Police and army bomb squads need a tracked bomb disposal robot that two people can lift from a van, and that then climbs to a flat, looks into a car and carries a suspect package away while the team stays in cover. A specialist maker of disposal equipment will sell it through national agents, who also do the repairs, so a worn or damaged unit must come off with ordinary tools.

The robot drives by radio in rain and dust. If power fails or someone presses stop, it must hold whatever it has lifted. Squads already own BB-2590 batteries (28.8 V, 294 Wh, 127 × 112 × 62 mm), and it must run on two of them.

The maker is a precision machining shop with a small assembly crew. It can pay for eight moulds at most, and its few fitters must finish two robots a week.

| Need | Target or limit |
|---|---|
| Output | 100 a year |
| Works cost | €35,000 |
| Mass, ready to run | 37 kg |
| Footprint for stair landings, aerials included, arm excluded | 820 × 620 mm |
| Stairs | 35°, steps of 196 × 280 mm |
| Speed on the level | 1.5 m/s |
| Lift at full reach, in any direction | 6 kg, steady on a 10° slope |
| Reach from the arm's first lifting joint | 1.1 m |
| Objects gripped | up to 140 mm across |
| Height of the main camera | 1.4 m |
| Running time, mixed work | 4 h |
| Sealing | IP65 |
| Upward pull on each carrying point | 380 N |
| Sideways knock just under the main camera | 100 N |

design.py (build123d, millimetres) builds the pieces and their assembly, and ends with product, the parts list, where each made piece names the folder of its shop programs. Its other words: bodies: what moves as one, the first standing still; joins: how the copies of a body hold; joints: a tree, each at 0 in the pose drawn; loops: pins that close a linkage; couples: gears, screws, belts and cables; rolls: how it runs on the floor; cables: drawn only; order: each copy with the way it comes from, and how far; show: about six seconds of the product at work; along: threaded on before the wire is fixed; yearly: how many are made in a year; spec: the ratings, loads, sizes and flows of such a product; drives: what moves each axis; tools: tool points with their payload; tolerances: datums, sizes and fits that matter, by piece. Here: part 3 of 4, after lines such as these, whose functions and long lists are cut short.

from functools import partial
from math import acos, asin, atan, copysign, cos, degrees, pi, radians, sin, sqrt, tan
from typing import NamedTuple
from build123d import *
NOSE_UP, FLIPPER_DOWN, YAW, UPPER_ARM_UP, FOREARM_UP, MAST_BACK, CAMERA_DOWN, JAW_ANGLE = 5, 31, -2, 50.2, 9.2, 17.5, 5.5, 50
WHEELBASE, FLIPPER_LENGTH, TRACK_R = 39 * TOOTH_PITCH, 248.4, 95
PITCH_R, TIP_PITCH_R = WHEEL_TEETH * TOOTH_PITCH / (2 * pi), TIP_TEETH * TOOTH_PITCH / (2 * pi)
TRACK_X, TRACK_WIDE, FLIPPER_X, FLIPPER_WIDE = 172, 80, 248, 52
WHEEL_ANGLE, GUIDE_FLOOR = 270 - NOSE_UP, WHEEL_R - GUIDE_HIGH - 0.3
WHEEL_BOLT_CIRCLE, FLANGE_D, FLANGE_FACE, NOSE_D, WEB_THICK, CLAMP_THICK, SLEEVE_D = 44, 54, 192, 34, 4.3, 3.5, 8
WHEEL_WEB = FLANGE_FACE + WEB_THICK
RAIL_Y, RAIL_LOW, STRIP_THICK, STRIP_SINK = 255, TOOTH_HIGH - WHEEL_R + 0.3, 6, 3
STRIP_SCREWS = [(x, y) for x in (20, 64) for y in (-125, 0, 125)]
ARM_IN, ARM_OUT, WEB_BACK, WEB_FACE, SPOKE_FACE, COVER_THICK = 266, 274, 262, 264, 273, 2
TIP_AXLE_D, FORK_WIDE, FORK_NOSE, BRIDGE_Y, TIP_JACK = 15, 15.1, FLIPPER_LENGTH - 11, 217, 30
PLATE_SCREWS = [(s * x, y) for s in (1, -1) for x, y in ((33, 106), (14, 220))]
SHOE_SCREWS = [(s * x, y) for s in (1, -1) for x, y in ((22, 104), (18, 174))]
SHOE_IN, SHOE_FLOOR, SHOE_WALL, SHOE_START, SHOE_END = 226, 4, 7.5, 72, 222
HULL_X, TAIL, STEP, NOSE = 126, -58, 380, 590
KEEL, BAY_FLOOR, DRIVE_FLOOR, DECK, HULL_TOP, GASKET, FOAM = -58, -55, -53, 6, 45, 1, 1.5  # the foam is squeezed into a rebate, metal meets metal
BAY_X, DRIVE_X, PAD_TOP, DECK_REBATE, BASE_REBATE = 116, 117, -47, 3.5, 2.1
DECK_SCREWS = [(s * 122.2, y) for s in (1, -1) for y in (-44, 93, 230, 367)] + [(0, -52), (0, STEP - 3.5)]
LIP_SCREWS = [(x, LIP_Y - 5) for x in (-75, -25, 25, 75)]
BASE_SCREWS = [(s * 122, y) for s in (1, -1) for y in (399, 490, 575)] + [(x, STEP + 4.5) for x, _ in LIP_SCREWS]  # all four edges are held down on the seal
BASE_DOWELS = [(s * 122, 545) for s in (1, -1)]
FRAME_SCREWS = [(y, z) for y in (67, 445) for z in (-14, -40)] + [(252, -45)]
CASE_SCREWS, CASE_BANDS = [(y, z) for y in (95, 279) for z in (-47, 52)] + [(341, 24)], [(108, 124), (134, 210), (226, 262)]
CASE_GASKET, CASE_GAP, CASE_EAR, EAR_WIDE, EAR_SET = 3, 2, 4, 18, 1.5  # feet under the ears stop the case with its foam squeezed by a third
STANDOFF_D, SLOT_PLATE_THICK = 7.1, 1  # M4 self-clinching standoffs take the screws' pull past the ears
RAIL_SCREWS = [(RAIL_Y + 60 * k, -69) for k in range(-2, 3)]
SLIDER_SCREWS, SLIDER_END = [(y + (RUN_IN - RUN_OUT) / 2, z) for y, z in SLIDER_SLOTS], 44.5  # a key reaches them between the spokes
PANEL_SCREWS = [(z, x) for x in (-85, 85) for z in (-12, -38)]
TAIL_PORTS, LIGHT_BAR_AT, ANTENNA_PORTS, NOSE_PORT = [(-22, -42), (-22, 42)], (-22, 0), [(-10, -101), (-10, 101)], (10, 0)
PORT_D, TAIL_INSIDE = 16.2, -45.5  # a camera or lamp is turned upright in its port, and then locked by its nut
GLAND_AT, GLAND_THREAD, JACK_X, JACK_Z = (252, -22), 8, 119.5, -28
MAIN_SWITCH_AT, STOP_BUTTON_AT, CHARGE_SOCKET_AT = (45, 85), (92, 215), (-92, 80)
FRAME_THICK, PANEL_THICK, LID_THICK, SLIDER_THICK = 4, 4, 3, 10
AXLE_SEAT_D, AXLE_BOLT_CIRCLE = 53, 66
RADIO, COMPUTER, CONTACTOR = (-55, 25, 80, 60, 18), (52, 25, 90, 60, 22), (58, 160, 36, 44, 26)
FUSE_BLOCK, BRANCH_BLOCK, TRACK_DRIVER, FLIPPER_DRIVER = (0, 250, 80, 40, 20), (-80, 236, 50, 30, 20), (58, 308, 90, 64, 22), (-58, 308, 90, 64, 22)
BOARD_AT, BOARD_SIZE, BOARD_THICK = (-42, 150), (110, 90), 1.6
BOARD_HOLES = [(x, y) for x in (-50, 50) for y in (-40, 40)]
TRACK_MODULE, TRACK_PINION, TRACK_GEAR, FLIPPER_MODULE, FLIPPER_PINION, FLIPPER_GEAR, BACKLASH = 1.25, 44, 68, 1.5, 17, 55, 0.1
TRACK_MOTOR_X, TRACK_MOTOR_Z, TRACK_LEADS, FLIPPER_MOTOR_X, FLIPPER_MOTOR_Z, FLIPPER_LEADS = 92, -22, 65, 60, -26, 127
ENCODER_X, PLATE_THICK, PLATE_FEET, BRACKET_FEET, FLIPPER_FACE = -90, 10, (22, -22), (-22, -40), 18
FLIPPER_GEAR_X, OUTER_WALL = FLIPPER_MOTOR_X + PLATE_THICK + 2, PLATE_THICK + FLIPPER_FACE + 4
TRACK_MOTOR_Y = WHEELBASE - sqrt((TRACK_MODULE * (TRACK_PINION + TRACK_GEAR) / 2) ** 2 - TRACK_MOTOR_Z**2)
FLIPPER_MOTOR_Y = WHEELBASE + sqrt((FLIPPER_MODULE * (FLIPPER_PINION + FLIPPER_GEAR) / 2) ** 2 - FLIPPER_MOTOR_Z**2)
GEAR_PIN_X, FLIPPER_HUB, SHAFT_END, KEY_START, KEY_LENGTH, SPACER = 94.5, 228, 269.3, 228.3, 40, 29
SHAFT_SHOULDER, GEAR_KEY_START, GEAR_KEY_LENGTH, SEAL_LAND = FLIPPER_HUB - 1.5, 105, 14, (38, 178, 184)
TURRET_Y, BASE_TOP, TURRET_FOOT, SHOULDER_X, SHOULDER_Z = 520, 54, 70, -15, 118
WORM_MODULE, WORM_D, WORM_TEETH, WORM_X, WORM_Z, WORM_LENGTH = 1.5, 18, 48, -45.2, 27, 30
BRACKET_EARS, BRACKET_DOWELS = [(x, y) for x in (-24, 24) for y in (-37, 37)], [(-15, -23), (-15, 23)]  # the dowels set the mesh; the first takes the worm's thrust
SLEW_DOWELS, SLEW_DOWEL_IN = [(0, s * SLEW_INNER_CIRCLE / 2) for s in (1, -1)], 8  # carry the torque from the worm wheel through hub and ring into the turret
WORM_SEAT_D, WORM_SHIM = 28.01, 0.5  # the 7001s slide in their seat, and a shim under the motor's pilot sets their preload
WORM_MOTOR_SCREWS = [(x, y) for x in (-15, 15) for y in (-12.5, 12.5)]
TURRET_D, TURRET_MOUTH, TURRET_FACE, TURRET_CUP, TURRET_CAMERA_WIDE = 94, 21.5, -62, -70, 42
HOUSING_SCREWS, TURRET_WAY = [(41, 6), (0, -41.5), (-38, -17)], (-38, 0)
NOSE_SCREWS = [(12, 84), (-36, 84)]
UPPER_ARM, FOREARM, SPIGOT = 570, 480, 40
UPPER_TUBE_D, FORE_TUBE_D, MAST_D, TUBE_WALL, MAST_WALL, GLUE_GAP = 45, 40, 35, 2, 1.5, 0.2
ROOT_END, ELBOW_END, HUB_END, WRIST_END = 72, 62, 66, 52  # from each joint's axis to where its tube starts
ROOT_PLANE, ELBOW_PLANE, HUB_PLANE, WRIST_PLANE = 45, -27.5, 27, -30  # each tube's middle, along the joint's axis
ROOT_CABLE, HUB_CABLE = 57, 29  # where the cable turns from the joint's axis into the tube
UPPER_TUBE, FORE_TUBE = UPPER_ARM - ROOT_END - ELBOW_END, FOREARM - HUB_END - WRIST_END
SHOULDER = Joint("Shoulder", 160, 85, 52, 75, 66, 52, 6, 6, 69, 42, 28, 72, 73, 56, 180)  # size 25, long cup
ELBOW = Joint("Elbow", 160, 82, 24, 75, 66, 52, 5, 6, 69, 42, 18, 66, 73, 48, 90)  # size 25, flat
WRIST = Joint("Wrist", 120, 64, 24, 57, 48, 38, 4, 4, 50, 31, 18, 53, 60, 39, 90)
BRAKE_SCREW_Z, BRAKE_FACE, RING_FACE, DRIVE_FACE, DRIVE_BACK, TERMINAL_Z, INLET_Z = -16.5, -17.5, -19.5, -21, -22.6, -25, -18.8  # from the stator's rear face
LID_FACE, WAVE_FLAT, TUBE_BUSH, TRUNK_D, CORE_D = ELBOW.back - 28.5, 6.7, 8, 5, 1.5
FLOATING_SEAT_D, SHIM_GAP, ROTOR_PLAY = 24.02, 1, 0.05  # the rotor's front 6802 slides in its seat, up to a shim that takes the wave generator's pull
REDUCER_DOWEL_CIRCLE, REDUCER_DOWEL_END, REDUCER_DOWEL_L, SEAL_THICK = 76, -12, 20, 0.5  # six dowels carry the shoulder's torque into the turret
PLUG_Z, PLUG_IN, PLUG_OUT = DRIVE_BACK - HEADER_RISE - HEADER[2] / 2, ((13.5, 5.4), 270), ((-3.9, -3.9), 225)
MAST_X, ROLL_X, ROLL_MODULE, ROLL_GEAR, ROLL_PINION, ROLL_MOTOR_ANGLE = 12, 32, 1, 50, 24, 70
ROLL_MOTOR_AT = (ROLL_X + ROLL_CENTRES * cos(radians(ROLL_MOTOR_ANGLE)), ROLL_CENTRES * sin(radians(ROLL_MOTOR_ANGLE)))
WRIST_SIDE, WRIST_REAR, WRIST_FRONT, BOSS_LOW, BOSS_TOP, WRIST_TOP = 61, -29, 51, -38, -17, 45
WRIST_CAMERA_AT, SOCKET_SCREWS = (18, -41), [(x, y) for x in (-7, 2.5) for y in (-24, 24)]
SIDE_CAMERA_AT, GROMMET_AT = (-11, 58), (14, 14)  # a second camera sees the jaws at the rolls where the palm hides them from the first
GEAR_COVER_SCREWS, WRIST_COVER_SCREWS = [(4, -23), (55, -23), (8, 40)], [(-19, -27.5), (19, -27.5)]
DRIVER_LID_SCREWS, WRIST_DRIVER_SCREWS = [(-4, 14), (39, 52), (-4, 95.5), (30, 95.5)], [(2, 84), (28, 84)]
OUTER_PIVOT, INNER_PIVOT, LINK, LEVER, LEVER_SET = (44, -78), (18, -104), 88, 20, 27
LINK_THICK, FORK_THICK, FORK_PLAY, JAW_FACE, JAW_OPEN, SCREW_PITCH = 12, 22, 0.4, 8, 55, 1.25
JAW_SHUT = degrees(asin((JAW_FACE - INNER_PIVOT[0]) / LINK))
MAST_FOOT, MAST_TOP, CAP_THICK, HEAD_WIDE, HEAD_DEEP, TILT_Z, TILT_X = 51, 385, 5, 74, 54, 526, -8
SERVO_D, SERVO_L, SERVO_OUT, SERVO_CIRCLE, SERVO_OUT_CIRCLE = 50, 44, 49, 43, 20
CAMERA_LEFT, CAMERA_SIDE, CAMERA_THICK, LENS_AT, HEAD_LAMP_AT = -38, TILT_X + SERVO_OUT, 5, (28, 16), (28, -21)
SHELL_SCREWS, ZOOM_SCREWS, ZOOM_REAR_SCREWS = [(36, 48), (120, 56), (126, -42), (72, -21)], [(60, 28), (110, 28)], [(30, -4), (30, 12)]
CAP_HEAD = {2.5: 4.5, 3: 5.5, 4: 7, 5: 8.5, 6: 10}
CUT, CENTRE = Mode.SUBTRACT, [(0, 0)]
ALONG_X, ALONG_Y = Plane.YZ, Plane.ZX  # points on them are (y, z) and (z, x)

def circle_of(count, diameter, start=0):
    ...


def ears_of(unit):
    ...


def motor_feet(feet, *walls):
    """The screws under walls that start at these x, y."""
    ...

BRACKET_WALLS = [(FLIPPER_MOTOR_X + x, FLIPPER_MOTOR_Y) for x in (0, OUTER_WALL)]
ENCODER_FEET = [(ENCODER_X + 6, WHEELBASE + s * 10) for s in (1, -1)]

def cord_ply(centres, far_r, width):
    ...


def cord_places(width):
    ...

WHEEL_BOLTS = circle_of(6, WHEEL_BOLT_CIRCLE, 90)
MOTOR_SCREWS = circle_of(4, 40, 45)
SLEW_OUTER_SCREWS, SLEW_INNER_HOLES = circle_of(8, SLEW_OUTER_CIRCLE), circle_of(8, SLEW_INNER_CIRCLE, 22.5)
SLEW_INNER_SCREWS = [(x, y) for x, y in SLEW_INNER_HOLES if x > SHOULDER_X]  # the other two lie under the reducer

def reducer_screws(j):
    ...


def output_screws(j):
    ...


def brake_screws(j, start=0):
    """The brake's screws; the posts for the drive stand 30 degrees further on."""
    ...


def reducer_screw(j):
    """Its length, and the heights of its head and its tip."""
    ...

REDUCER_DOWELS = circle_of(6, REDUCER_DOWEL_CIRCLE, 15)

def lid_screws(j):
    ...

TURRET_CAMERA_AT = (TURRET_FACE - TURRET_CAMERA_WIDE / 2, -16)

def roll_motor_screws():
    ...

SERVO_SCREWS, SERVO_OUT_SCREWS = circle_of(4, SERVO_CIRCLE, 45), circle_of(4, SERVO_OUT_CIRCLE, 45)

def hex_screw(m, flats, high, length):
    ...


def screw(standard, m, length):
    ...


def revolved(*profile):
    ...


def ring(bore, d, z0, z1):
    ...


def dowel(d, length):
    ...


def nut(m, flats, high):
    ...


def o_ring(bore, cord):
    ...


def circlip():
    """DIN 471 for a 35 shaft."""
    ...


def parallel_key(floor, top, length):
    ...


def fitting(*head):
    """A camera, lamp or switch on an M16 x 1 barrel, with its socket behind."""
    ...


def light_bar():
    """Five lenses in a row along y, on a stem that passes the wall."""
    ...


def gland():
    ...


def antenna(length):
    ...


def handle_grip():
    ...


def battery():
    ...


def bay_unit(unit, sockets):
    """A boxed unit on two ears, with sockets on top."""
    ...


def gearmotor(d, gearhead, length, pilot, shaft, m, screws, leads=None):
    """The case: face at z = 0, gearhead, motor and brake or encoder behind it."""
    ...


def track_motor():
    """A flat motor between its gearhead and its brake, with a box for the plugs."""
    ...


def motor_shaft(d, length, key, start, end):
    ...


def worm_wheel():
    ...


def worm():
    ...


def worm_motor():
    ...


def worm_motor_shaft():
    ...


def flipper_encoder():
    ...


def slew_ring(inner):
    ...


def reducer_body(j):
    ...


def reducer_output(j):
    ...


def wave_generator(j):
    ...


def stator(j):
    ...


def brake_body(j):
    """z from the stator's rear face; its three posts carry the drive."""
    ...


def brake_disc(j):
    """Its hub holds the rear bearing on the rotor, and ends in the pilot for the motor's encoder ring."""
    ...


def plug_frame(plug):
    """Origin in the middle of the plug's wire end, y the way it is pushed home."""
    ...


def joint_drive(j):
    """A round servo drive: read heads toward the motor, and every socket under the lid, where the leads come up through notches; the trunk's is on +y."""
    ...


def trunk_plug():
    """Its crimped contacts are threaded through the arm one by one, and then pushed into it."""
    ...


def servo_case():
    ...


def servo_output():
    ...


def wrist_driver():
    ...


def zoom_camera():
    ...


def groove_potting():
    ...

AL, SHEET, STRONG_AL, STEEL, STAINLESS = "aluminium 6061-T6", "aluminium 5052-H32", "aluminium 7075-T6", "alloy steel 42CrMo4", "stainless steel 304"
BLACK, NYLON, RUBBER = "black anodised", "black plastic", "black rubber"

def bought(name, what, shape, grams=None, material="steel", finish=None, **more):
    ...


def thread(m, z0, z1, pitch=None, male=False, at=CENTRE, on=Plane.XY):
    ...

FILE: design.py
for size, (bore, outside, wide) in {"6001": (12, 28, 8), "6802": (15, 24, 5), "6902": (15, 28, 7), "7001": (12, 28, 8), "61807": (35, 47, 7)}.items():
    split = bore + 0.32 * (outside - bore)
    race = [(split, 0), (split, wide / 2 - 1), (split + 2, wide / 2), (split, wide / 2 + 1), (split, wide)]
    named = {"61807": ("ball bearing 61807-2RS 35 x 47 x 7", 15), "7001": ("angular contact ball bearing 7001 12 x 28 x 8", 10)}
    what, grams = named.get(size, (f"BEARING {size}", None))  # the sealed 2RS kind
    bought(f"Bearing {size} inner", what, partial(revolved, (bore, 0, 0.3), *race, (bore, wide, 0.3)), grams)
    bought(f"Bearing {size} outer", what, partial(revolved, (outside, 0, 0.3), *[(d + 0.1, z) for d, z in race], (outside, wide, 0.3)), grams)
bought("Track cord", "endless ply of aramid tension cord, 1560 x 38 x 1", partial(cord_ply, WHEELBASE, PITCH_R, TRACK_WIDE), 75, "aramid fabric", RUBBER)  # stretches 0.03 % at the peak pull
bought("Belt cord", "endless ply of aramid tension cord, 858 x 24 x 1", partial(cord_ply, FLIPPER_LENGTH, TIP_PITCH_R, FLIPPER_WIDE), 26, "aramid fabric", RUBBER)
bought("Worm", "case-hardened and ground worm shaft, module 1.5, one start, matched to its wheel", worm, 90)
bought("Worm wheel", "throated worm wheel in CuSn12Ni, module 1.5, 48 teeth, with bolt and dowel holes", worm_wheel, 220, "phosphor bronze", "bronze")  # 365 MPa on the flanks at 50 Nm, of the 520 that it bears
bought("Lip seal", "shaft seal 38 x 47 x 5", partial(revolved, (47, 0), (47, 5), (37.7, 5), (37.7, 3.5), (44, 3.5), (44, 0)), 4, "rubber NBR", RUBBER)
bought("Shaft seal", "shaft seal 20 x 26 x 4", partial(revolved, (26, 0), (26, 4), (19.7, 4), (19.7, 2.8), (24, 2.8), (24, 0)), 2, "rubber NBR", RUBBER)
bought("Roll seal", "shaft seal 45 x 52 x 4", partial(revolved, (52, 0), (52, 4), (44.7, 4), (44.7, 2.8), (49, 2.8), (49, 0)), 4, "rubber NBR", RUBBER)
bought("Shaft collar", "slim clamp collar 20 x 35 x 8", partial(ring, 19.96, 35, 0, 8), 38, finish="blackened steel")
bought("Gear pin", "hardened dowel pin ISO 8734 6 x 32", partial(dowel, 6, 32), 7)
bought("Grommet", "rubber grommet 6 x 2.5, bore 2", partial(revolved, (2.5, -1.2), (8, -1.2), (8, 0), (6, 0), (6, 2.5), (8, 2.5), (8, 3.7), (2.5, 3.7)), 0.2, "rubber", RUBBER)
bought("Shaft bush", "sintered bronze bush 20 x 25 x 15", partial(ring, 20.02, 25.04, 0, 15), 18, "sintered bronze", "bronze")
bought("Link bush", "sintered bronze bush 5 x 7 x 12", partial(ring, 5.04, 7.02, -6, 6), 1.5, "sintered bronze", "bronze")
bought("Circlip", "circlip DIN 471 35 x 1.5", circlip, 5, "spring steel", flexible=True)
bought("Tube bush", "PTFE-lined bush 10 x 12 x 8", partial(ring, 10.04, 12.04, 0, TUBE_BUSH), 2, "bronze", "bronze")
bought("Gear key", "parallel key DIN 6885 6 x 4 x 14", partial(parallel_key, 15, 19, GEAR_KEY_LENGTH), 2.4)
bought("Flipper key", "parallel key DIN 6885 6 x 6 x 40", partial(parallel_key, 5.5, 11.5, KEY_LENGTH), 11)
bought("Wide washer M6", "hardened washer DIN 6340 6.4 x 17 x 3, plated", partial(ring, 6.4, 17, 0, 3), 4.5)
bought("Wide washer M8", "hardened washer DIN 6340 8.4 x 23 x 4, plated", partial(ring, 8.4, 23, 0, 4), 11)
bought("Support washer", "hardened support washer DIN 988 18 x 25 x 1.5", partial(ring, 18.1, 25, SHAFT_SHOULDER, FLIPPER_HUB), 2.8, "spring steel")
bought("Case standoff", "STANDOFF M4x10", partial(ring, 4, STANDOFF_D, 0, FRAME_THICK + CASE_GAP + CASE_EAR))
bought("Wide washer M4", "large washer ISO 7093 4.3 x 12 x 1", partial(ring, 4.3, 12, 0, 1), 0.8, STAINLESS, "stainless steel")
bought("Tip jack screw", f"ISO4017 M4x{TIP_JACK}", partial(hex_screw, 4, 7, 2.8, TIP_JACK), finish="stainless steel")
bought("Jack lock nut", "ISO4032 M4", partial(nut, 4, 7, 3.2), finish="stainless steel")
for m, grams in (3, 0.07), (4, 0.11):
    bought(f"Sealing washer M{m}", f"soft copper sealing washer {m + 0.1} x {CAP_HEAD[m]} x {SEAL_THICK}", partial(ring, m + 0.1, CAP_HEAD[m], 0, SEAL_THICK), grams, "copper", "copper")
bought("Reducer dowel", "hardened dowel pin ISO 8734 4 x 20", partial(dowel, 4, REDUCER_DOWEL_L), 2)
bought("Worm shim", "laminated shim 22 x 28 x 0.8, peeled in steps of 0.025 until the worm has no end play", partial(ring, 22, 27.9, 0, WORM_SHIM), 0.9, STAINLESS)
bought("Rotor shim", "laminated shim 20 x 24 x 1.3, peeled in steps of 0.025 to leave 0.05 of end play", partial(ring, 20, 23.9, ROTOR_PLAY, SHIM_GAP), 1, STAINLESS)
bought("Panel nut", "thin panel nut M16 x 1, 19 across flats", partial(nut, 16, 19, 3), 2.5, STAINLESS, threads=thread(16, 0, 3, 1))
bought("Battery gland", "GLAND M12", gland, finish=NYLON)
bought("Battery", "high-current lithium battery BB-2590 28.8 V 294 Wh 18 A with protection board, thermistor and keyed plug", battery, 1400, "ABS", "dark grey plastic")
bought("Handle grip", "rubber handle grip for 20 mm tube", handle_grip, 60, "rubber", RUBBER)
barrel = thread(16, 0, -24, 1, True)

bought("Fixed camera", "bullet camera 12 V 1.5 W with LED ring, M16 x 1 with sealing washer, IP67", partial(fitting, (20, 0), (20, 5, 1), (13, 5), (12, 4), (0, 4.5)), 28, "aluminium", "aluminium", threads=barrel)
bought("Lamp", "LED lamp 12 V 3 W, M16 x 1 with sealing washer, IP67", partial(fitting, (20, 0), (20, 4, 1), (15, 4), (0, 6)), 22, "aluminium", "aluminium", threads=barrel)
bought("Main switch", "latching push switch 36 V 5 A, M16 x 1, IP67", partial(fitting, (20, 0), (20, 3, 1), (14, 3), (14, 7, 1), (0, 7)), 20, STAINLESS, "stainless steel", threads=barrel)
bought("Stop button", "emergency stop button 36 V 3 A, M16 x 1, IP67", partial(fitting, (20, 0), (20, 8), (13, 8), (13, 12), (28, 12), (28, 20, 3), (0, 21)), 25, "ABS", "#8a1a14 plastic", threads=barrel)
bought("Charge socket", "keyed charge socket 36 V 10 A with screw cap, M16 x 1, IP67", partial(fitting, (20, 0), (20, 3), (18, 3), (18, 11, 1), (0, 11)), 20, "aluminium", "dark grey paint", threads=barrel)
bought("Light bar", "potted bar of five status LEDs 5 V 0.3 W, IP67", light_bar, 4, "PC", "white plastic")
for name, length in ("Video antenna", 174), ("Data antenna", 204):
    bought(name, f"whip antenna {length} mm with swivel elbow and coupling nut, on an M10 x 1 bulkhead jack", partial(antenna, length), 35, "ABS", "dark grey plastic", threads=thread(10, 0, -14, 1, True))

SOCKETS = {
    "Radio": [(-28, -20), (-14, -20), (28, 20), (0, 20)],
    "Computer": [(-34, 20), (-20, 20), (-34, -20), (-6, -20), (-6, 20), (22, 20), (8, 20), (-20, -20)],
    "Contactor": [(-10, 14), (10, 14), (-10, -14), (10, -14), (-10, 0)],
    "Fuse block": [(-32, 8), (32, 8), (18, -10), (-18, -10), (-6, -12)],
    "Branch block": [(15, -10), (-15, 10), (15, 10), (-15, -10)],
    "Track driver": [(-30, 22), (-10, 22), (10, -22), (30, -22), (-10, -22), (-34, 0), (10, 22), (30, 22)],
    "Flipper driver": [(-12, 22), (13, 22), (-30, 22), (34, 0), (-10, -14)],
}
BAY_UNITS = {
    "Radio": (RADIO, "mesh radio 12 V 8 W", 150), "Computer": (COMPUTER, "embedded computer 5 V 12 W with CAN, video inputs and inertial sensor", 210),
    "Contactor": (CONTACTOR, "DC contactor 60 A, coil 28 V", 90), "Fuse block": (FUSE_BLOCK, "fuse block with two 25 A fuses, two ideal diodes and a fused charge input for each battery", 80),
    "Branch block": (BRANCH_BLOCK, "distribution block with 20 A, 10 A and 2 A fuses", 50),
    "Track driver": (TRACK_DRIVER, "dual BLDC servo driver 36 V 2 x 30 A with brake outputs and braking resistor", 190), "Flipper driver": (FLIPPER_DRIVER, "dual BLDC servo driver 36 V 2 x 15 A with Hall and encoder inputs and brake outputs", 170),
}
for name, (box, what, grams) in BAY_UNITS.items():
    bought(name, what, partial(bay_unit, box, SOCKETS[name]), grams, "aluminium", "dark grey paint")


def bought_motor(name, what, case, shaft, grams, threads=(), shaft_threads=()):
    bought(name, what, case, grams, finish="dark grey paint", threads=list(threads))
    bought(name + " output", what, shaft, round(grams / 50), threads=list(shaft_threads))


bought_motor("Track motor", "flat brushless gear motor 60 mm, 28 V 250 W 0.54 Nm, planetary 18:1, with Hall sensors and brake", track_motor, partial(motor_shaft, 12, 24, 4, 13, 23), 1050, thread(4, 0, -8, at=MOTOR_SCREWS))
bought_motor("Flipper motor", "brushless gear motor 28 V 120 W 0.21 Nm, planetary 230:1, with Hall sensors, 0.4 Nm brake and 43 Nm slip clutch", partial(gearmotor, 52, 75, 158, 29.98, 12, 4, MOTOR_SCREWS, FLIPPER_LEADS),
             partial(motor_shaft, 11.98, 41, 4, 13, 29), 1350, thread(4, 0, -8, at=MOTOR_SCREWS))
bought_motor("Turret motor", "brushless gear motor 28 V 60 W 0.085 Nm, planetary 43:1, with multi-turn encoder", worm_motor, worm_motor_shaft, 300)
bought_motor("Roll motor", "brushless gear motor 28 V 15 W 0.014 Nm, planetary 316:1, with encoder and 24 V spring-applied brake", partial(gearmotor, 22, 34, 70, 7.97, 6, 2.5, circle_of(2, 16)), partial(motor_shaft, 6, 13, 2, 6, 12), 130, thread(2.5, 0, -5, at=circle_of(2, 16)))
bought_motor("Grip motor", "brushless gear motor 28 V 40 W 0.05 Nm, planetary 43:1, with Hall sensors, thrust bearings, shaft seal and M8 lead screw", partial(gearmotor, 28, 34, 72, 11.97, 8, 2.5, circle_of(3, 20)), partial(revolved, (0, -9.9), (8, -9.9), (8, 52, 0.8), (0, 52)), 190,
             thread(2.5, 0, -5, at=circle_of(3, 20)), thread(8, 10, 52, male=True))
bought_motor("Head servo", "hollow shaft servo actuator 28 V 10 W 2.5 Nm with built-in CAN drive, absolute encoder and brake, IP65", servo_case, servo_output, 170, thread(3, 0, 8, at=SERVO_SCREWS), thread(3, SERVO_OUT, SERVO_OUT - 8, at=SERVO_OUT_SCREWS))
bought("Flipper encoder", "hollow shaft absolute encoder 5 V, bore 20", flipper_encoder, 45, "aluminium", "dark grey paint", threads=thread(3, -DRIVE_FLOOR, -DRIVE_FLOOR - 8, at=[(-10, 6), (10, 6)], on=ALONG_X))
bought("Flipper encoder hub", "hollow shaft absolute encoder 5 V, bore 20", partial(ring, 20, 28, 0, 15), 15, "aluminium")
bought("Slew ring outer", "crossed roller bearing 35 x 95 x 15, sealed, plated against rust, with mounting holes and two 6 H7 dowel holes", partial(slew_ring, False), 390, finish="blackened steel")
bought("Slew ring inner", "crossed roller bearing 35 x 95 x 15, sealed, plated against rust, with mounting holes and two 6 H7 dowel holes", partial(slew_ring, True), 230, finish="blackened steel")
for j, gear, gear_grams, motor, motor_grams, holds, brake_grams in (
    (SHOULDER, "140 Nm lasting, 229 Nm repeated and 408 Nm momentary", 1350, "100 W 1.25 Nm", 350, 1.32, 170),
    (ELBOW, "75 Nm lasting and 123 Nm repeated", 640, "70 W 0.6 Nm", 210, 0.62, 120),
    (WRIST, "27 Nm lasting and 50 Nm repeated", 380, "40 W 0.3 Nm", 120, 0.32, 75),
):
    gear = f"strain wave reducer {j.gear_d} x {j.gear_l}, {j.ratio}:1, {gear}, with crossed roller bearing and seal" + ", dowel holes in its flange" * (j is SHOULDER)
    brake = f"spring-applied brake {j.brake_d} x 14, 24 V 5 W {holds} Nm"
    motor = f"frameless motor {j.stator_d} x {j.stator_l}, 28 V {motor}"
    shell = 0.55 if j is SHOULDER else 0.4  # the share of the reducer's mass that stands still
    bought(f"{j.name} circular spline", gear, partial(reducer_body, j), round(gear_grams * shell))
    bought(f"{j.name} flexspline", gear, partial(reducer_output, j), round(gear_grams * (0.85 - shell)), threads=thread(j.out_bolt, j.gear_l, j.gear_l - 9.5, at=output_screws(j)))
    bought(f"{j.name} wave generator", gear, partial(wave_generator, j), round(gear_grams * 0.15))
    bought(f"{j.name} stator", motor, partial(stator, j), round(motor_grams * 0.72), finish="copper")
    bought(f"{j.name} rotor", motor, partial(ring, 20, j.stator_bore - 1, j.back + 4, -7.5), round(motor_grams * 0.28))
    bought(f"{j.name} reducer O-ring", f"ORING {j.gear_d - 2}x1.2", partial(o_ring, j.gear_d - 2, 1.2))
    bought(f"{j.name} brake", brake, partial(brake_body, j), round(brake_grams * 0.88), threads=thread(2.5, DRIVE_FACE, DRIVE_FACE + 6, at=brake_screws(j, 30)))
    bought(f"{j.name} brake disc", brake, partial(brake_disc, j), round(brake_grams * 0.12))
    bought(f"{j.name} drive", "round servo drive 28 V 10 A, with two encoder read heads, brake output and two Micro-Fit headers for the trunk", partial(joint_drive, j), 20, "FR4", "green plastic")
for j in ELBOW, WRIST:
    bought(f"{j.name} O-ring", f"ORING {j.cavity_d - 2}x1.2", partial(o_ring, j.cavity_d - 2, 1.2))
bought("Output O-ring", "ORING 27x1.2", partial(o_ring, 27, 1.2))
bought("Trunk plug", "latching crimp plug Micro-Fit 3.0, 8 ways, 10 A", trunk_plug, 1.5, "PA6", "white plastic")
bought("Motor encoder ring", "magnetic encoder ring 17 x 26", partial(ring, 17.04, 26, RING_FACE, RING_FACE + 1.5), 3, finish="dark grey paint")
bought("Output encoder ring", "absolute magnetic encoder ring 10 x 14", partial(ring, 10, 14, RING_FACE, RING_FACE + 1.5), 1, finish="dark grey paint")
bought("Wrist driver", "dual BLDC servo driver 28 V 2 x 3 A with Hall and encoder inputs, a 24 V brake output, bus sockets and a three-channel Ethernet video encoder", wrist_driver, 30, "aluminium", "dark grey paint", threads=thread(3, WRIST_SIDE, 55, at=WRIST_DRIVER_SCREWS, on=ALONG_X))
bought("Slip ring", "capsule slip ring 12.5, 12 ways 2 A", partial(revolved, (6.1, 27), (12.5, 27), (12.5, 41), (0, 41), (0, 37), (6.1, 37)), 6, "ABS", NYLON)
bought("Slip ring rotor", "capsule slip ring 12.5, 12 ways 2 A", partial(revolved, (0, 24), (12, 24), (12, 26), (6, 26), (6, 36.9), (0, 36.9)), 2, "ABS", NYLON)
bought("Zoom camera", "zoom block camera 12 V 4 W", zoom_camera, 220, "aluminium", "dark grey paint",
       threads=thread(3, CAMERA_SIDE, CAMERA_SIDE - 7, at=ZOOM_SCREWS, on=ALONG_X) + thread(3, 46, 52, at=ZOOM_REAR_SCREWS, on=ALONG_Y))
bought("Groove potting", "silicone potting compound", groove_potting, 1, "silicone", RUBBER)
bought("Camera window", "glass window 42 x 2", partial(ring, 0, 42, 0, 2), 7, "glass", "clear")

# ---------------------------------------------------------------- places, in the order of assembly
PLACES, BODIES, JOINS, JOINTS, COUPLES, LOOPS, STEPS = {}, {"chassis": []}, [], [], [], [], [[]]
SCREW_NAMES = {"ISO4762": "Cap screw", "ISO7380": "Button screw", "ISO10642": "Countersunk screw", "TAPPING": "Tapping screw"}
FLIP = Rot(180, 0, 0)


def point(frame, p=(0, 0, 0)):
    return [round(v, 3) for v in (frame * Pos(*p)).position]


def direction(frame, v):
    return [round(c, 6) for c in (frame * Pos(*v)).position - frame.position]


def place(piece, body, at):
    PLACES.setdefault(piece, []).append(at)
    BODIES.setdefault(body, []).append(copy := f"{piece}-{len(PLACES[piece])}")
    return copy


def step(copies, frame, *moves):
    """moves lead from the place outward, in the frame's axes; a plain number runs along its z."""
    path = [Vector(direction(frame, m if isinstance(m, tuple) else (0, 0, m))) for m in moves]
    way = {"path": [list(p) for p in path]} if len(path) > 1 else {"from": list(path[0].normalized()), "travel": round(path[0].length)} if path else {}
    STEPS[-1].append({"put": copies, **way})


def join(kind, copy, *others):
    JOINS.extend([copy, other, kind] for other in others)


def seal(copy, other):
    join("glue", copy, other)  # a bead of flange sealant on a screwed joint, which parts again for service


def put(piece, body, at, *moves, **joins):
    step([copy := place(piece, body, at)], at, *moves)
    for kind, other in joins.items():
        join(kind, copy, other)
    return copy


def put_unit(parts, *moves):
    step(copies := [place(*part) for part in parts], parts[0][2], *moves)
    return copies


def put_bearing(size, shaft_body, housing_body, at, *moves):
    return put_unit([(f"Bearing {size} inner", shaft_body, at), (f"Bearing {size} outer", housing_body, at)], *moves)


def put_screws(standard, m, length, body, frame, points, z, way=1, reach=25):
    """Heads at z, shanks toward -z, or toward +z with way = -1."""
    # Cap screws are plated with black zinc-nickel, the others are stainless; those of the battery cases have a dry locking patch
    # The rest are set with medium threadlocker, which also seals those that pass a wall; no join is listed for it
    name = f"{SCREW_NAMES[standard]} {'M' * (standard != 'TAPPING')}{m}x{length}"
    bought(name, f"{standard} {name.split()[-1]}", partial(screw, standard, m, length), finish="blackened steel" if standard == "ISO4762" else "stainless steel")
    step(copies := [place(name, body, frame * Pos(x, y, z) * Rot(90 - 90 * way, 0, 0)) for x, y in points], frame, way * (length + reach))
    return copies


def put_washers(name, body, frame, points, z, reach):
    step([place(name, body, frame * Pos(x, y, z)) for x, y in points], frame, reach)


def put_sealed_screws(m, length, body, frame, points, z, reach=25):
    put_washers(f"Sealing washer M{m}", body, frame, points, z - SEAL_THICK, reach + 5)
    put_screws("ISO4762", m, length, body, frame, points, z, reach=reach)


def put_dowel(d, length, body, at, way, *holders):
    bought(name := f"Dowel {d}x{length}", f"ISO2338 {d}x{length}", partial(dowel, d, length))
    join("press", put(name, body, at, way * (length + 10)), *holders)


def put_liner(d, length, body, at, holder):
    bought(name := f"Cable liner {d}x{length}", f"nylon cable bush {d} x {d - 1.2} x {length}", partial(ring, d - 1.2, d - 0.06, 0, length), round(d * length / 500, 2), "PA6", NYLON)
    put(name, body, at, 110, glue=holder)


def put_fitting(name, body, at, wall, *moves):
    """A camera or lamp in a plain port, locked by a nut behind the wall; moves are the nut's."""
    put(name, body, at, 40)
    put("Panel nut", body, at * Pos(0, 0, -wall - 3), *moves)


def put_belt(name, cord, body, at, width):
    open_group()
    step(cords := [place(cord, body, at * side) for side in cord_places(width)], at)
    STEPS[-1].append({"put": [copy := place(name, body, at)], "in_place": "poured"})  # vulcanised round its cords
    join("overmould", copy, *cords)
    close_group(copy, at)
    STEPS[-1][-1]["in_place"] = "wound"  # endless; with its tensioner run in it is hooked over one wheel and lifted over the other
    return copy


def open_group():
    STEPS.append([])


def close_group(name, frame, *moves):
    steps = STEPS.pop()
    STEPS[-1].append({"group": name, "steps": steps})
    step(["@" + name], frame, *moves)


def hinge(name, on, frame, axis=(0, 0, 1), moves=None, **more):
    JOINTS.append({"name": name, "type": "hinge", "on": on, "moves": moves or name, "at": point(frame), "axis": direction(frame, axis), **more})


def couple(follows, drive, between, **more):
    COUPLES.append({"follows": follows, "drive": drive, "between": between, **more})


def pinion_angle(line, gear_angle, gear, teeth):
    """The angle at which a pinion, lying in the direction line from its gear, meshes with it."""
    return line + 180 - (gear_angle - line) * gear / teeth + 180 / teeth


CHASSIS = Pos(0, 0, TRACK_R) * Rot(NOSE_UP, 0, 0)
ACROSS, LENGTHWISE, X = CHASSIS * ALONG_X.location, CHASSIS * ALONG_Y.location, (1, 0, 0)
SIDES = ((1, "right"), (-1, "left"))


def axle(s, y, z=0, angle=0):
    """z outward on side s; y turned up by angle."""
    return CHASSIS * Pos(0, y, z) * Rot(angle, 0, 0) * Rot(0, 90 * s, 0)


def fit_axle(s, side):
    body, fixed, turning = f"{side} track", axle(s, WHEELBASE), axle(s, WHEELBASE, 0, WHEEL_ANGLE)
    open_group()
    seal(housing := put("Axle housing", "chassis", fixed), "Hull-1")
    rings = [put_bearing("61807", body, "chassis", fixed * Pos(0, 0, z), way * 25) for z, way in ((120, -1), (171, 1))]
    put("Lip seal", "chassis", fixed * Pos(0, 0, 178), 20, press=housing)
    shaft = put("Drive shaft", body, turning, 100)
    for inner, outer in rings:
        join("press", inner, shaft)
        join("press", outer, housing)
    put("Shaft bush", body, turning * Pos(0, 0, 100.1), -30, press=shaft)
    put("Shaft bush", body, turning * Pos(0, 0, 190), 30, press=shaft)
    put("Shaft seal", body, turning * Pos(0, 0, 205.5), 20, press=shaft)
    for angle in 0, 180:
        put("Gear key", body, turning * Rot(0, 0, angle) * Pos(0, 0, GEAR_KEY_START), (0, 3, 0), -30, press=shaft)
    close_group(f"{side} axle", fixed, 60)
    put_screws("ISO4762", 4, 12, "chassis", fixed, circle_of(4, AXLE_BOLT_CIRCLE, 45), 132)
    up = (-s * 100 * cos(radians(WHEEL_ANGLE)), 100 * sin(radians(WHEEL_ANGLE)), 0)
    gear = put("Track gear", body, turning, -22, up, glue=shaft)  # retaining compound takes up the keys' play
    put("Circlip", body, turning * Pos(0, 0, 102.5), -12, up, snap=shaft)
    hinge(body, "chassis", CHASSIS * Pos(s * 150, WHEELBASE, 0), X)
    return gear


def motor_frames(s, x, y, z, gear_angle, gear, teeth):
    """The motor's face, and its shaft as it stands when the pinion meshes."""
    line = degrees(atan(z / (y - WHEELBASE))) + 180 * (y < WHEELBASE)
    return axle(s, y, z) * Pos(0, 0, x), axle(s, y, z, pinion_angle(line, gear_angle, gear, teeth)) * Pos(0, 0, x)


def fit_track_motor(s, body):
    face, turning = motor_frames(s, TRACK_MOTOR_X, TRACK_MOTOR_Y, TRACK_MOTOR_Z, WHEEL_ANGLE, TRACK_GEAR, TRACK_PINION)
    open_group()
    seal(put("Motor plate", "chassis", face * Rot(0, 0, 90 - 90 * s)), "Hull-1")
    _, output = put_unit([("Track motor", "chassis", face), ("Track motor output", body, turning)], -45)
    put_screws("ISO4762", 4, 12, "chassis", face, MOTOR_SCREWS, 5.5)
    pinion_copy = put("Track pinion", body, turning, 30, glue=output)
    close_group(body, CHASSIS, (0, -9, 0), 120)
    put_screws("ISO10642", 5, 14, "chassis", CHASSIS, motor_feet(PLATE_FEET, (s * TRACK_MOTOR_X, TRACK_MOTOR_Y)), KEEL, -1)
    hinge(body, "chassis", CHASSIS * Pos(s * TRACK_MOTOR_X, TRACK_MOTOR_Y, TRACK_MOTOR_Z), X)
    return pinion_copy


def fit_flipper_motor(body):
    face, turning = motor_frames(1, FLIPPER_MOTOR_X, FLIPPER_MOTOR_Y, FLIPPER_MOTOR_Z, -FLIPPER_DOWN, FLIPPER_GEAR, FLIPPER_PINION)
    open_group()
    seal(bracket := put("Motor bracket", "chassis", face), "Hull-1")
    inner, outer = put_bearing("6001", body, "chassis", face * Pos(0, 0, OUTER_WALL), -60)
    open_group()
    _, output = put_unit([("Flipper motor", "chassis", face), ("Flipper motor output", body, turning)])
    pinion_copy = put("Flipper pinion", body, turning, 45, glue=output)
    close_group("flipper gear motor", face, -60)
    join("glue", inner, output)  # a slip fit with retaining compound, so that no press load goes through the gearhead
    join("press", outer, bracket)
    put_screws("ISO4762", 4, 12, "chassis", face, MOTOR_SCREWS, 5.5, reach=55)
    close_group(body, CHASSIS, (-4, 0, 0), 120)
    put_screws("ISO10642", 5, 14, "chassis", CHASSIS, motor_feet(BRACKET_FEET, *BRACKET_WALLS), KEEL, -1)
    hinge(body, "chassis", face)
    return pinion_copy


def fit_drives():
    put("Hull", "chassis", CHASSIS)
    gears = [fit_axle(s, side) for s, side in SIDES]
    pinion_copy = fit_flipper_motor("flipper motor")
    turning, encoder = axle(1, WHEELBASE, 0, -FLIPPER_DOWN), axle(1, WHEELBASE) * Pos(0, 0, ENCODER_X)
    step([gear := place("Flipper gear", "flippers", turning)], CHASSIS, (0, -4, 2.5), 100)
    collar = put("Shaft collar", "flippers", axle(1, WHEELBASE) * Pos(0, 0, -99.3), (-110, 0, 0))  # with the gear's hub it holds the shaft endwise
    case, hub = put_unit([("Flipper encoder", "chassis", encoder), ("Flipper encoder hub", "flippers", encoder)], (-110, 0, 0))
    seal(case, "Hull-1")
    put_screws("ISO10642", 3, 12, "chassis", CHASSIS, ENCODER_FEET, KEEL, -1)
    shaft = put("Flipper shaft", "flippers", turning, 500, glue=hub)
    join("clamp", collar, shaft)
    join("press", put("Gear pin", "flippers", turning * Pos(-16, 0, GEAR_PIN_X) * Rot(0, 90, 0), -42), gear, shaft)
    hinge("flippers", "chassis", CHASSIS * Pos(0, WHEELBASE, 0), X)
    couple("flipper motor", "flippers", [pinion_copy, gear], ratio=-FLIPPER_GEAR / FLIPPER_PINION)
    for (s, side), gear in zip(SIDES, gears):
        pinion_copy = fit_track_motor(s, f"{side} track motor")
        couple(f"{side} track motor", f"{side} track", [pinion_copy, gear], ratio=-TRACK_GEAR / TRACK_PINION)


def fit_electrics():
    for name, (box, _, _) in BAY_UNITS.items():
        put(name, "chassis", CHASSIS * Pos(box[0], box[1], PAD_TOP), 70)
        put_screws("ISO4762", 3, 8, "chassis", CHASSIS, ears_of(box), PAD_TOP + 2)
    board = CHASSIS * Pos(*BOARD_AT, PAD_TOP)
    put("Power board", "chassis", board, 70)
    put_screws("ISO4762", 3, 8, "chassis", board, BOARD_HOLES, BOARD_THICK)
    seal(put("Tail panel", "chassis", LENGTHWISE * Pos(0, 0, TAIL - PANEL_THICK), -20), "Hull-1")
    put_screws("ISO7380", 3, 10, "chassis", LENGTHWISE, PANEL_SCREWS, TAIL - PANEL_THICK, -1)
    for name, port in zip(("Fixed camera", "Lamp"), TAIL_PORTS):
        put_fitting(name, "chassis", LENGTHWISE * Pos(*port, TAIL - PANEL_THICK) * FLIP, TAIL_INSIDE - TAIL + PANEL_THICK, -14, (60, 0, 0))
    put("Light bar", "chassis", LENGTHWISE * Pos(*LIGHT_BAR_AT, TAIL - PANEL_THICK) * FLIP, 30, glue="Tail panel-1")
    put_fitting("Fixed camera", "chassis", LENGTHWISE * Pos(*NOSE_PORT, NOSE), 7, -22, (60, 0, 0))
    for name, (z, x) in zip(("Video antenna", "Data antenna"), ANTENNA_PORTS):
        put(name, "chassis", CHASSIS * Pos(x, TAIL, z) * Rot(90, 0, 0), 30)
    for s, _ in SIDES:
        put("Battery gland", "chassis", axle(s, *GLAND_AT) * Pos(0, 0, BAY_X + GLAND_THREAD), 25)
    put("Deck gasket", "chassis", CHASSIS * Pos(0, 0, DECK - GASKET), 60, glue="Hull-1")  # self-adhesive


def fit_deck_lid():
    """It goes on last, with its switches, when the batteries and the arm are plugged in."""
    top = DECK + LID_THICK
    open_group()
    put("Deck lid", "chassis", CHASSIS * Pos(0, 0, DECK))
    for name, at in ("Main switch", MAIN_SWITCH_AT), ("Stop button", STOP_BUTTON_AT), ("Charge socket", CHARGE_SOCKET_AT):
        put(name, "chassis", CHASSIS * Pos(*at, top), 40)
    close_group("deck", CHASSIS, 70)
    put_screws("ISO7380", 3, 8, "chassis", CHASSIS, DECK_SCREWS, top)


def fit_frame(s, side):
    outer, outward = HULL_X + FRAME_THICK, CHASSIS * Rot(0, 0, 90 - 90 * s)
    open_group()
    frame = put("Side frame", "chassis", ACROSS * Pos(0, 0, min(s * HULL_X, s * outer)))
    for y, z in CASE_SCREWS:
        put("Case standoff", "chassis", axle(s, y, z) * Pos(0, 0, HULL_X), -20, press=frame)
    put("Slot plate", "chassis", ACROSS * Pos(0, 0, min(s * outer, s * (outer + SLOT_PLATE_THICK))), s * 20, glue=frame)
    rail = outward * Pos(outer, s * RAIL_Y, 0)
    open_group()
    put("Slide rail", "chassis", rail)
    put("Wear strip", "chassis", rail, -20)
    put_screws("ISO7380", 4, 8, "chassis", rail, STRIP_SCREWS, RAIL_LOW + STRIP_SINK, -1)
    close_group(f"{side} rail", rail, (30, 0, 0))
    put_screws("ISO7380", 5, 12, "chassis", ACROSS, RAIL_SCREWS, s * HULL_X, -s)
    close_group(f"{side} frame", ACROSS, s * 40)
    put_screws("ISO7380", 4, 10, "chassis", ACROSS, FRAME_SCREWS, s * outer, s)
    put("Battery gasket", "chassis", ACROSS * Pos(0, 0, min(s * outer, s * (outer + CASE_GASKET))), s * 90, glue=frame)  # self-adhesive
    rim = s * (outer + CASE_GAP)
    open_group()
    put(f"{side.title()} battery case", "chassis", CHASSIS * Pos(rim, 0, 0))
    put("Battery", "chassis", CHASSIS * Pos(rim - 63 * (s < 0), 0, 0), (-s * 70, 0, 0))
    close_group(f"{side} battery", CHASSIS, (s * 80, 0, 0))
    ear = rim + s * CASE_EAR
    put_washers("Wide washer M4", "chassis", ACROSS, CASE_SCREWS, min(ear, ear + s), s * 80)
    put_screws("ISO7380", 4, 8, "chassis", ACROSS, CASE_SCREWS, ear + s, s)
    put("Slider", "chassis", outward * ALONG_X.location * Pos(0, 0, HULL_X), 30)
    put_screws("ISO4762", 5, 20, "chassis", ACROSS, SLIDER_SCREWS, s * (HULL_X + SLIDER_THICK), s)
    put_screws("ISO4762", 6, 70, "chassis", LENGTHWISE, [(JACK_Z, s * JACK_X)], TAIL, -1)


def fit_side(s, side):
    rear, idler, rear_wheel = axle(s, 0), f"{side} idler", axle(s, 0, 0, WHEEL_ANGLE)
    rear_axle = put("Rear axle", "chassis", rear, 30)
    open_group()
    hub = put("Idler hub", idler, rear_wheel)
    put("Bearing spacer", "chassis", rear * Pos(0, 0, 196 - SPACER), 55)
    for z, way in (196 - SPACER - 7, -1), (196, 1):
        inner, outer_ring = put_bearing("6902", "chassis", idler, rear * Pos(0, 0, z), way * 30)
        join("press", inner, rear_axle)
        join("press", outer_ring, hub)
    close_group(idler, rear, 70)
    put("Wide washer M6", "chassis", rear * Pos(0, 0, 203), 20)
    put_screws("ISO7380", 6, 12, "chassis", rear, CENTRE, 206)
    wheels = [put("Main wheel", idler, rear_wheel, 90)]
    put("Idler clamp ring", idler, rear_wheel, 30)
    put_screws("ISO4762", 5, 16, idler, rear_wheel, WHEEL_BOLTS, WHEEL_WEB + CLAMP_THICK)
    track, front_wheel = f"{side} track", axle(s, WHEELBASE, 0, WHEEL_ANGLE)
    wheels.append(put("Main wheel", track, front_wheel, 150))
    main_track = put_belt("Main track", "Track cord", "chassis", CHASSIS * Pos(s * TRACK_X, 0, 0), TRACK_WIDE)
    hinge(idler, "chassis", CHASSIS * Pos(s * TRACK_X, 0, 0), X)
    couple(idler, track, wheels, belt=main_track)

    wheel = put("Flipper wheel", track, front_wheel, 80)
    put("Drive clamp ring", track, front_wheel, 90)
    put_screws("ISO4762", 5, 20, track, front_wheel, WHEEL_BOLTS, WHEEL_WEB + WEB_THICK + CLAMP_THICK)
    arm, roller = axle(s, WHEELBASE, 0, -FLIPPER_DOWN), f"{side} tip roller"
    tip = arm * Pos(0, FLIPPER_LENGTH, 0)
    put("Support washer", "flippers", arm, 45)
    for angle in 0, 180:
        put("Flipper key", "flippers", arm * Rot(0, 0, angle) * Pos(0, 0, KEY_START), (0, 8, 0), 55, press="Flipper shaft-1")
    open_group()
    put("Flipper frame", "flippers", arm)
    jack = arm * Pos(0, 0, (ARM_IN + ARM_OUT) / 2) * ALONG_Y.location
    open_group()
    put("Tip jack screw", "flippers", jack * Pos(0, 0, FLIPPER_LENGTH - TIP_AXLE_D / 2 - TIP_JACK) * FLIP)
    put("Jack lock nut", "flippers", jack * Pos(0, 0, BRIDGE_Y - 3.2), 40)
    close_group(f"{side} tip jack", arm, (0, -25, 0), 20)
    put("Flipper shoe", "flippers", arm, -50)
    floor = ARM_IN - SHOE_FLOOR - 1
    put_washers("Wide washer M4", "flippers", arm, SHOE_SCREWS, floor, -50)
    put_screws("ISO7380", 4, 12, "flippers", arm, SHOE_SCREWS, floor, -1, reach=45)
    tip_axle = put("Tip axle", "flippers", tip, 70)
    put("Tip collar", "flippers", tip, -55)
    open_group()
    roller_copy = put("Tip roller", roller, tip)
    put("Bearing spacer", "flippers", tip * Pos(0, 0, 258 - SPACER), 45)
    for z, way in (258 - SPACER - 5, -1), (258, 1):
        inner, outer_ring = put_bearing("6802", "flippers", roller, tip * Pos(0, 0, z), way * 20)
        join("press", inner, tip_axle)
        join("press", outer_ring, roller_copy)
    close_group(roller, tip, -55)
    put("Wide washer M6", "flippers", tip * Pos(0, 0, 221), -15)
    put_screws("ISO7380", 6, 12, "flippers", tip, CENTRE, 221, -1)
    close_group(f"{side} flipper", arm, 70)
    put("Wide washer M8", "flippers", arm * Pos(0, 0, 270), 15)
    put_screws("ISO7380", 8, 16, "flippers", arm, CENTRE, ARM_OUT)
    at = CHASSIS * Pos(s * FLIPPER_X, WHEELBASE, 0) * Rot(-FLIPPER_DOWN, 0, 0)
    flipper_belt = put_belt("Flipper belt", "Belt cord", "flippers", at, FLIPPER_WIDE)
    put("Flipper plate", "flippers", arm * Pos(0, 0, ARM_OUT), 20)  # covers the jack screw, once that is set and locked
    put_screws("ISO7380", 3, 8, "flippers", arm, PLATE_SCREWS, ARM_OUT + COVER_THICK)
    hinge(roller, "flippers", at * Pos(0, FLIPPER_LENGTH, 0), X)
    couple(roller, track, [roller_copy, wheel], belt=flipper_belt)


SLEW = CHASSIS * Pos(0, TURRET_Y, 0)
TURRET = SLEW * Rot(0, 0, YAW)
WORM = SLEW * Pos(WORM_X, 0, WORM_Z)
SHOULDER_AT = TURRET * Pos(SHOULDER_X, 0, SHOULDER_Z) * Rot(0, -90, 0)
UPPER_AT = SHOULDER_AT * Rot(0, 0, -UPPER_ARM_UP)
ELBOW_AT = UPPER_AT * Pos(0, UPPER_ARM, ROOT_PLANE + ELBOW_PLANE) * FLIP
FORE_AT = ELBOW_AT * Rot(0, 0, 180 + FOREARM_UP - UPPER_ARM_UP)
WRIST_AT = FORE_AT * Pos(0, FOREARM, HUB_PLANE - WRIST_PLANE) * Rot(0, 0, 180)
HAND = WRIST_AT * Pos(0, 0, WRIST.gear_l) * FLIP * Rot(0, 90, 0) * Rot(MAST_BACK - FOREARM_UP, 0, 0)
HAND_AT = HAND * Rot(0, 90, 0) * Pos(0, 0, -WRIST.gear_l)
GRIPPER, MAST = HAND * Pos(ROLL_X, 0, 0), HAND * Pos(MAST_X, 0, 0)
HEAD = MAST * Pos(0, 0, TILT_Z)
CAMERA = HEAD * Rot(-CAMERA_DOWN, 0, 0)


def fit_turret():
    along = WORM * Rot(-90, 0, 0)
    turning = along * Rot(0, 0, WORM_TEETH * YAW)
    open_group()
    base = put("Arm base", "chassis", CHASSIS)
    put("Base gasket", "chassis", CHASSIS * Pos(0, 0, HULL_TOP + GASKET - FOAM), -30, glue=base)  # self-adhesive
    outer, inner = put_unit([("Slew ring outer", "chassis", SLEW), ("Slew ring inner", "turret", TURRET)], 30)
    seal(outer, base)
    put_screws("ISO4762", 4, 16, "chassis", SLEW, SLEW_OUTER_SCREWS, 63)
    open_group()
    seal(turret := put("Turret", "turret", SHOULDER_AT), inner)
    for x, y in SLEW_DOWELS:
        put_dowel(6, 50, "turret", TURRET * Pos(x, y, TURRET_FOOT + SLEW_DOWEL_IN - 50), -1, turret)
    for x, y in REDUCER_DOWELS:
        put("Reducer dowel", "turret", SHOULDER_AT * Pos(x, y, REDUCER_DOWEL_END), 45, press=turret)
    close_group("pinned turret", TURRET, 60)
    put("Yaw hub", "turret", TURRET, -40)
    wheel = put("Worm wheel", "turret", TURRET, -30)
    put_screws("ISO4762", 4, 50, "turret", TURRET, SLEW_INNER_SCREWS, 28, -1)
    open_group()
    put("Worm bracket", "chassis", WORM)
    open_group()
    worm_copy = put("Worm", "worm", turning)
    for z, way in (31, 1), (-39, -1):
        inner, _ = put_bearing("7001", "worm", "chassis", along * Pos(0, 0, z), way * 25)
        join("press", inner, worm_copy)
    close_group("worm shaft", along, -100)
    put("Worm shim", "chassis", along * Pos(0, 0, -39 - WORM_SHIM), -25)
    put_unit([("Turret motor", "chassis", along * Pos(0, 0, -48)), ("Turret motor output", "worm", turning * Pos(0, 0, -48))], -25)
    put_screws("ISO4762", 3, 10, "chassis", along, WORM_MOTOR_SCREWS, -52, -1)
    close_group("worm drive", WORM, (-8, 0, 0), -60)
    top = HULL_TOP + GASKET - WORM_Z
    for x, y in BRACKET_DOWELS:
        put_dowel(6, 16, "chassis", WORM * Pos(x, y, top - 10), -1, base)  # they stand proud, to be pulled
    put_screws("ISO4762", 4, 12, "chassis", WORM, BRACKET_EARS, top - 6, -1)
    steps = STEPS.pop()
    for x, y in BASE_DOWELS:
        put_dowel(4, 16, "chassis", CHASSIS * Pos(x, y, HULL_TOP - 8), 1, "Hull-1")
    STEPS.append(steps)
    close_group("arm mount", CHASSIS, 100)
    put_screws("ISO4762", 4, 16, "chassis", CHASSIS, BASE_SCREWS, BASE_TOP)
    put_screws("ISO4762", 5, 20, "chassis", CHASSIS, LIP_SCREWS, BASE_TOP)
    hinge("turret", "chassis", SLEW * Pos(0, 0, 62), range=[-180 - YAW, 180 - YAW])
    hinge("worm", "chassis", along)
    couple("worm", "turret", [worm_copy, wheel], ratio=WORM_TEETH)


def drive_frame(j, at):
    return at * Pos(0, 0, j.back) * Rot(0, 0, j.inlet_angle - 90)

def fit_joint(j, housing, link_body, next_body, name, at, output_at, limits):
    rotor_body, length, rear = f"{name} rotor", "Long" if j is SHOULDER else "Short", at * Pos(0, 0, j.back)
    put(f"{j.name} stator", link_body, at, 70, glue=housing)
    open_group()
    shaft = put(f"{length} rotor shaft", rotor_body, at)
    put("Tube bush", rotor_body, rear * Pos(0, 0, BRAKE_FACE), -20, press=shaft)
    put(f"{j.name} rotor", rotor_body, at, 50, glue=shaft)
    rings = [put_bearing("6802", rotor_body, link_body, at * Pos(0, 0, z), way * 30) for z, way in ((j.back - 2, -1), (-6.5, 1))]
    close_group(rotor_body, at, 90)
    join("press", shaft, *[inner for inner, _ in rings])
    join("press", rings[0][1], housing)
    put("Rotor shim", link_body, at * Pos(0, 0, -1.5), 45)
    put("Small bearing plate" if j is WRIST else "Large bearing plate", link_body, at, 45)
    open_group()
    _, flexspline, wave = put_unit([(f"{j.name} circular spline", link_body, at), (f"{j.name} flexspline", next_body, output_at), (f"{j.name} wave generator", rotor_body, at)])
    put(f"{j.name} reducer O-ring", link_body, at * Pos(0, 0, 2.85), -10)
    close_group(f"{name} reducer", at, 45)
    join("glue", wave, shaft)  # the flat drives it, retaining compound holds it endwise
    screw_length, head, _ = reducer_screw(j)
    put_sealed_screws(3, screw_length, link_body, at, reducer_screws(j), head, reach=35)
    put("Output O-ring", next_body, at * Pos(0, 0, j.gear_l - 0.35), 10)
    tube_copy = put(f"{length} cable tube", next_body, at, -120, glue=flexspline)
    _, disc = put_unit([(f"{j.name} brake", link_body, rear), (f"{j.name} brake disc", rotor_body, rear)], -40)
    join("glue", disc, shaft)
    put_screws("ISO4762", 2.5, 16, link_body, rear, brake_screws(j), BRAKE_SCREW_Z, -1)
    put("Motor encoder ring", rotor_body, rear, -30, glue=disc)
    put("Output encoder ring", next_body, rear, -30, glue=tube_copy)
    board = put(f"{j.name} drive", link_body, drive_frame(j, at), -30)
    put_screws("ISO4762", 2.5, 6, link_body, rear, brake_screws(j, 30), DRIVE_BACK, -1)
    for plug in PLUG_IN, PLUG_OUT:
        put("Trunk plug", link_body, drive_frame(j, at) * plug_frame(plug), (0, -6.8, 0), -25, snap=board)
    if j is not SHOULDER:
        open_group()
        put(f"{j.name} lid", link_body, at * Pos(0, 0, LID_FACE))
        put(f"{j.name} O-ring", link_body, at * Pos(0, 0, LID_FACE + 1.85), 10)
        close_group(f"{name} lid", at, -20)
        put_screws("ISO7380", 2.5, 6, link_body, at, lid_screws(j), LID_FACE - 2, -1)
    axis = (0, 0, -1 if j is SHOULDER else 1)
    hinge(name, link_body, at * Pos(0, 0, j.cup + 4), axis, next_body, range=limits)
    hinge(rotor_body, link_body, at, axis)
    couple(rotor_body, name, [wave, flexspline], ratio=-j.ratio, unit=True)


def fit_link(body, root, root_at, j, tube_piece, d, start, length, plane, housing, housing_at, end):
    root_copy = put(root, body, root_at, 45)
    put_screws("ISO4762", j.out_bolt, 16, body, root_at, output_screws(j), j.gear_l + 8)
    put_liner(8, 35 if j is SHOULDER else 40, body, root_at * ALONG_Y.location * Pos(ROOT_CABLE if j is SHOULDER else HUB_CABLE, 0, 12), root_copy)
    tube_copy = put(tube_piece, body, root_at * Pos(0, start, plane) * ALONG_Y.location, SPIGOT + 15, glue=root_copy)
    open_group()
    housing_copy = put(housing, body, housing_at, glue=tube_copy)
    put_liner(8, 8 if j is ELBOW else 11, body, housing_at * ALONG_Y.location * Pos(end.back + INLET_Z, 0, end.cavity_d / 2), housing_copy)
    close_group(f"{body} end", housing_at, (0, -SPIGOT - 15, 0))
    for y, holder in (start + SPIGOT / 2, root_copy), (start + length - SPIGOT / 2, housing_copy):
        put_dowel(4, d, body, root_at * Pos(0, y, plane - d / 2), 1, holder, tube_copy)
    return housing_copy


def fit_arm():
    fit_joint(SHOULDER, "Turret-1", "turret", "upper arm", "shoulder", SHOULDER_AT, UPPER_AT, [-UPPER_ARM_UP, 180 - UPPER_ARM_UP])
    open_group()
    seal(put("Turret camera housing", "turret", SHOULDER_AT), "Turret-1")
    put_fitting("Fixed camera", "turret", SHOULDER_AT * ALONG_Y.location * Pos(*TURRET_CAMERA_AT, 90), 11, -20, (50, 0, 0))
    close_group("turret camera", SHOULDER_AT, -20)
    put_screws("ISO4762", 3, 10, "turret", SHOULDER_AT, HOUSING_SCREWS, TURRET_FACE - 4, -1)
    put_screws("ISO4762", 3, 12, "turret", SHOULDER_AT, NOSE_SCREWS, TURRET_FACE + 6)
    housing = fit_link("upper arm", "Upper arm root", UPPER_AT, SHOULDER, "Upper arm tube", UPPER_TUBE_D, ROOT_END, UPPER_TUBE, ROOT_PLANE, "Elbow housing", ELBOW_AT, ELBOW)
    bent = FOREARM_UP - UPPER_ARM_UP
    fit_joint(ELBOW, housing, "upper arm", "forearm", "elbow", ELBOW_AT, FORE_AT, [-170 - bent, 170 - bent])
    housing = fit_link("forearm", "Forearm root", FORE_AT, ELBOW, "Forearm tube", FORE_TUBE_D, HUB_END, FORE_TUBE, HUB_PLANE, "Wrist housing", WRIST_AT, WRIST)
    bent = MAST_BACK - 90 - FOREARM_UP
    fit_joint(WRIST, housing, "forearm", "wrist", "wrist", WRIST_AT, HAND_AT, [-170 - bent, 170 - bent])


def fit_wrist():
    open_group()
    bracket = put("Wrist bracket", "wrist", HAND)
    upper, outer = put_bearing("61807", "gripper", "wrist", GRIPPER * Pos(0, 0, BOSS_TOP - 7), 80)
    join("press", outer, bracket)
    close_group("roll housing", HAND, (30, 0, 0))
    put_sealed_screws(4, 16, "wrist", HAND * ALONG_X.location, output_screws(WRIST), 7 + SEAL_THICK)
    face = GRIPPER * Pos(0, 0, -48) * FLIP
    open_group()
    spindle = put("Roll spindle", "gripper", GRIPPER)
    lower, _ = put_bearing("61807", "gripper", "wrist", GRIPPER * Pos(0, 0, BOSS_LOW), 40)
    grip_motor, _ = put_unit([("Grip motor", "gripper", face), ("Grip motor output", "grip screw", face)], -100)
    seal(grip_motor, spindle)
    put_screws("ISO10642", 2.5, 8, "gripper", GRIPPER, circle_of(3, 20), -53, -1)
    close_group("spindle", GRIPPER, -80)
    join("press", spindle, lower, upper)
    put("Circlip", "gripper", GRIPPER * Pos(0, 0, BOSS_TOP), 70, snap=spindle)
    face = HAND * Pos(*ROLL_MOTOR_AT, BOSS_LOW + 4)
    turning = face * Rot(0, 0, pinion_angle(ROLL_MOTOR_ANGLE - 90, 0, ROLL_GEAR, ROLL_PINION)) * Rot(0, 180, 0)
    _, output = put_unit([("Roll motor", "wrist", face * FLIP), ("Roll motor output", "roll motor", turning)], -90)
    put_screws("ISO10642", 2.5, 8, "wrist", HAND, roll_motor_screws(), BOSS_LOW, -1)
    pinion_copy = put("Roll pinion", "roll motor", turning, 25, glue=output)
    open_group()
    seal(gear_cover := put("Gear cover", "wrist", HAND), bracket)
    put("Roll seal", "wrist", GRIPPER * Pos(0, 0, -48) * FLIP, 10, glue=gear_cover)
    close_group("gear cover", HAND, -70)
    put_screws("ISO4762", 3, 12, "wrist", HAND, GEAR_COVER_SCREWS, -44, -1)
    for at in WRIST_CAMERA_AT, SIDE_CAMERA_AT:
        put_fitting("Fixed camera", "wrist", HAND * Pos(*at, BOSS_LOW) * FLIP * Rot(0, 0, 30), BOSS_TOP - BOSS_LOW, -20)
    open_group()
    seal(cover := put("Wrist cover", "wrist", HAND), bracket)
    slip_ring, _ = put_unit([("Slip ring", "wrist", GRIPPER), ("Slip ring rotor", "gripper", GRIPPER)], -70)  # its lead drags the rotor round
    join("glue", slip_ring, cover)
    for y, way in (WRIST_REAR, -1), (WRIST_FRONT - 2.5, 1):
        put("Grommet", "wrist", HAND * ALONG_Y.location * Pos(*GROMMET_AT, y), way * 15)
    close_group("wrist cover", HAND, 110)
    hinge("wrist roll", "wrist", GRIPPER * Pos(0, 0, BOSS_LOW), moves="gripper")
    hinge("roll motor", "wrist", face)
    couple("roll motor", "wrist roll", [pinion_copy, spindle], ratio=-ROLL_GEAR / ROLL_PINION)


def crosshead_z(angle):
    return OUTER_PIVOT[1] - LEVER * sin(radians(angle - LEVER_SET))


GRIP_RANGE = [round(crosshead_z(a) - crosshead_z(JAW_ANGLE), 2) for a in (JAW_OPEN, JAW_SHUT)]
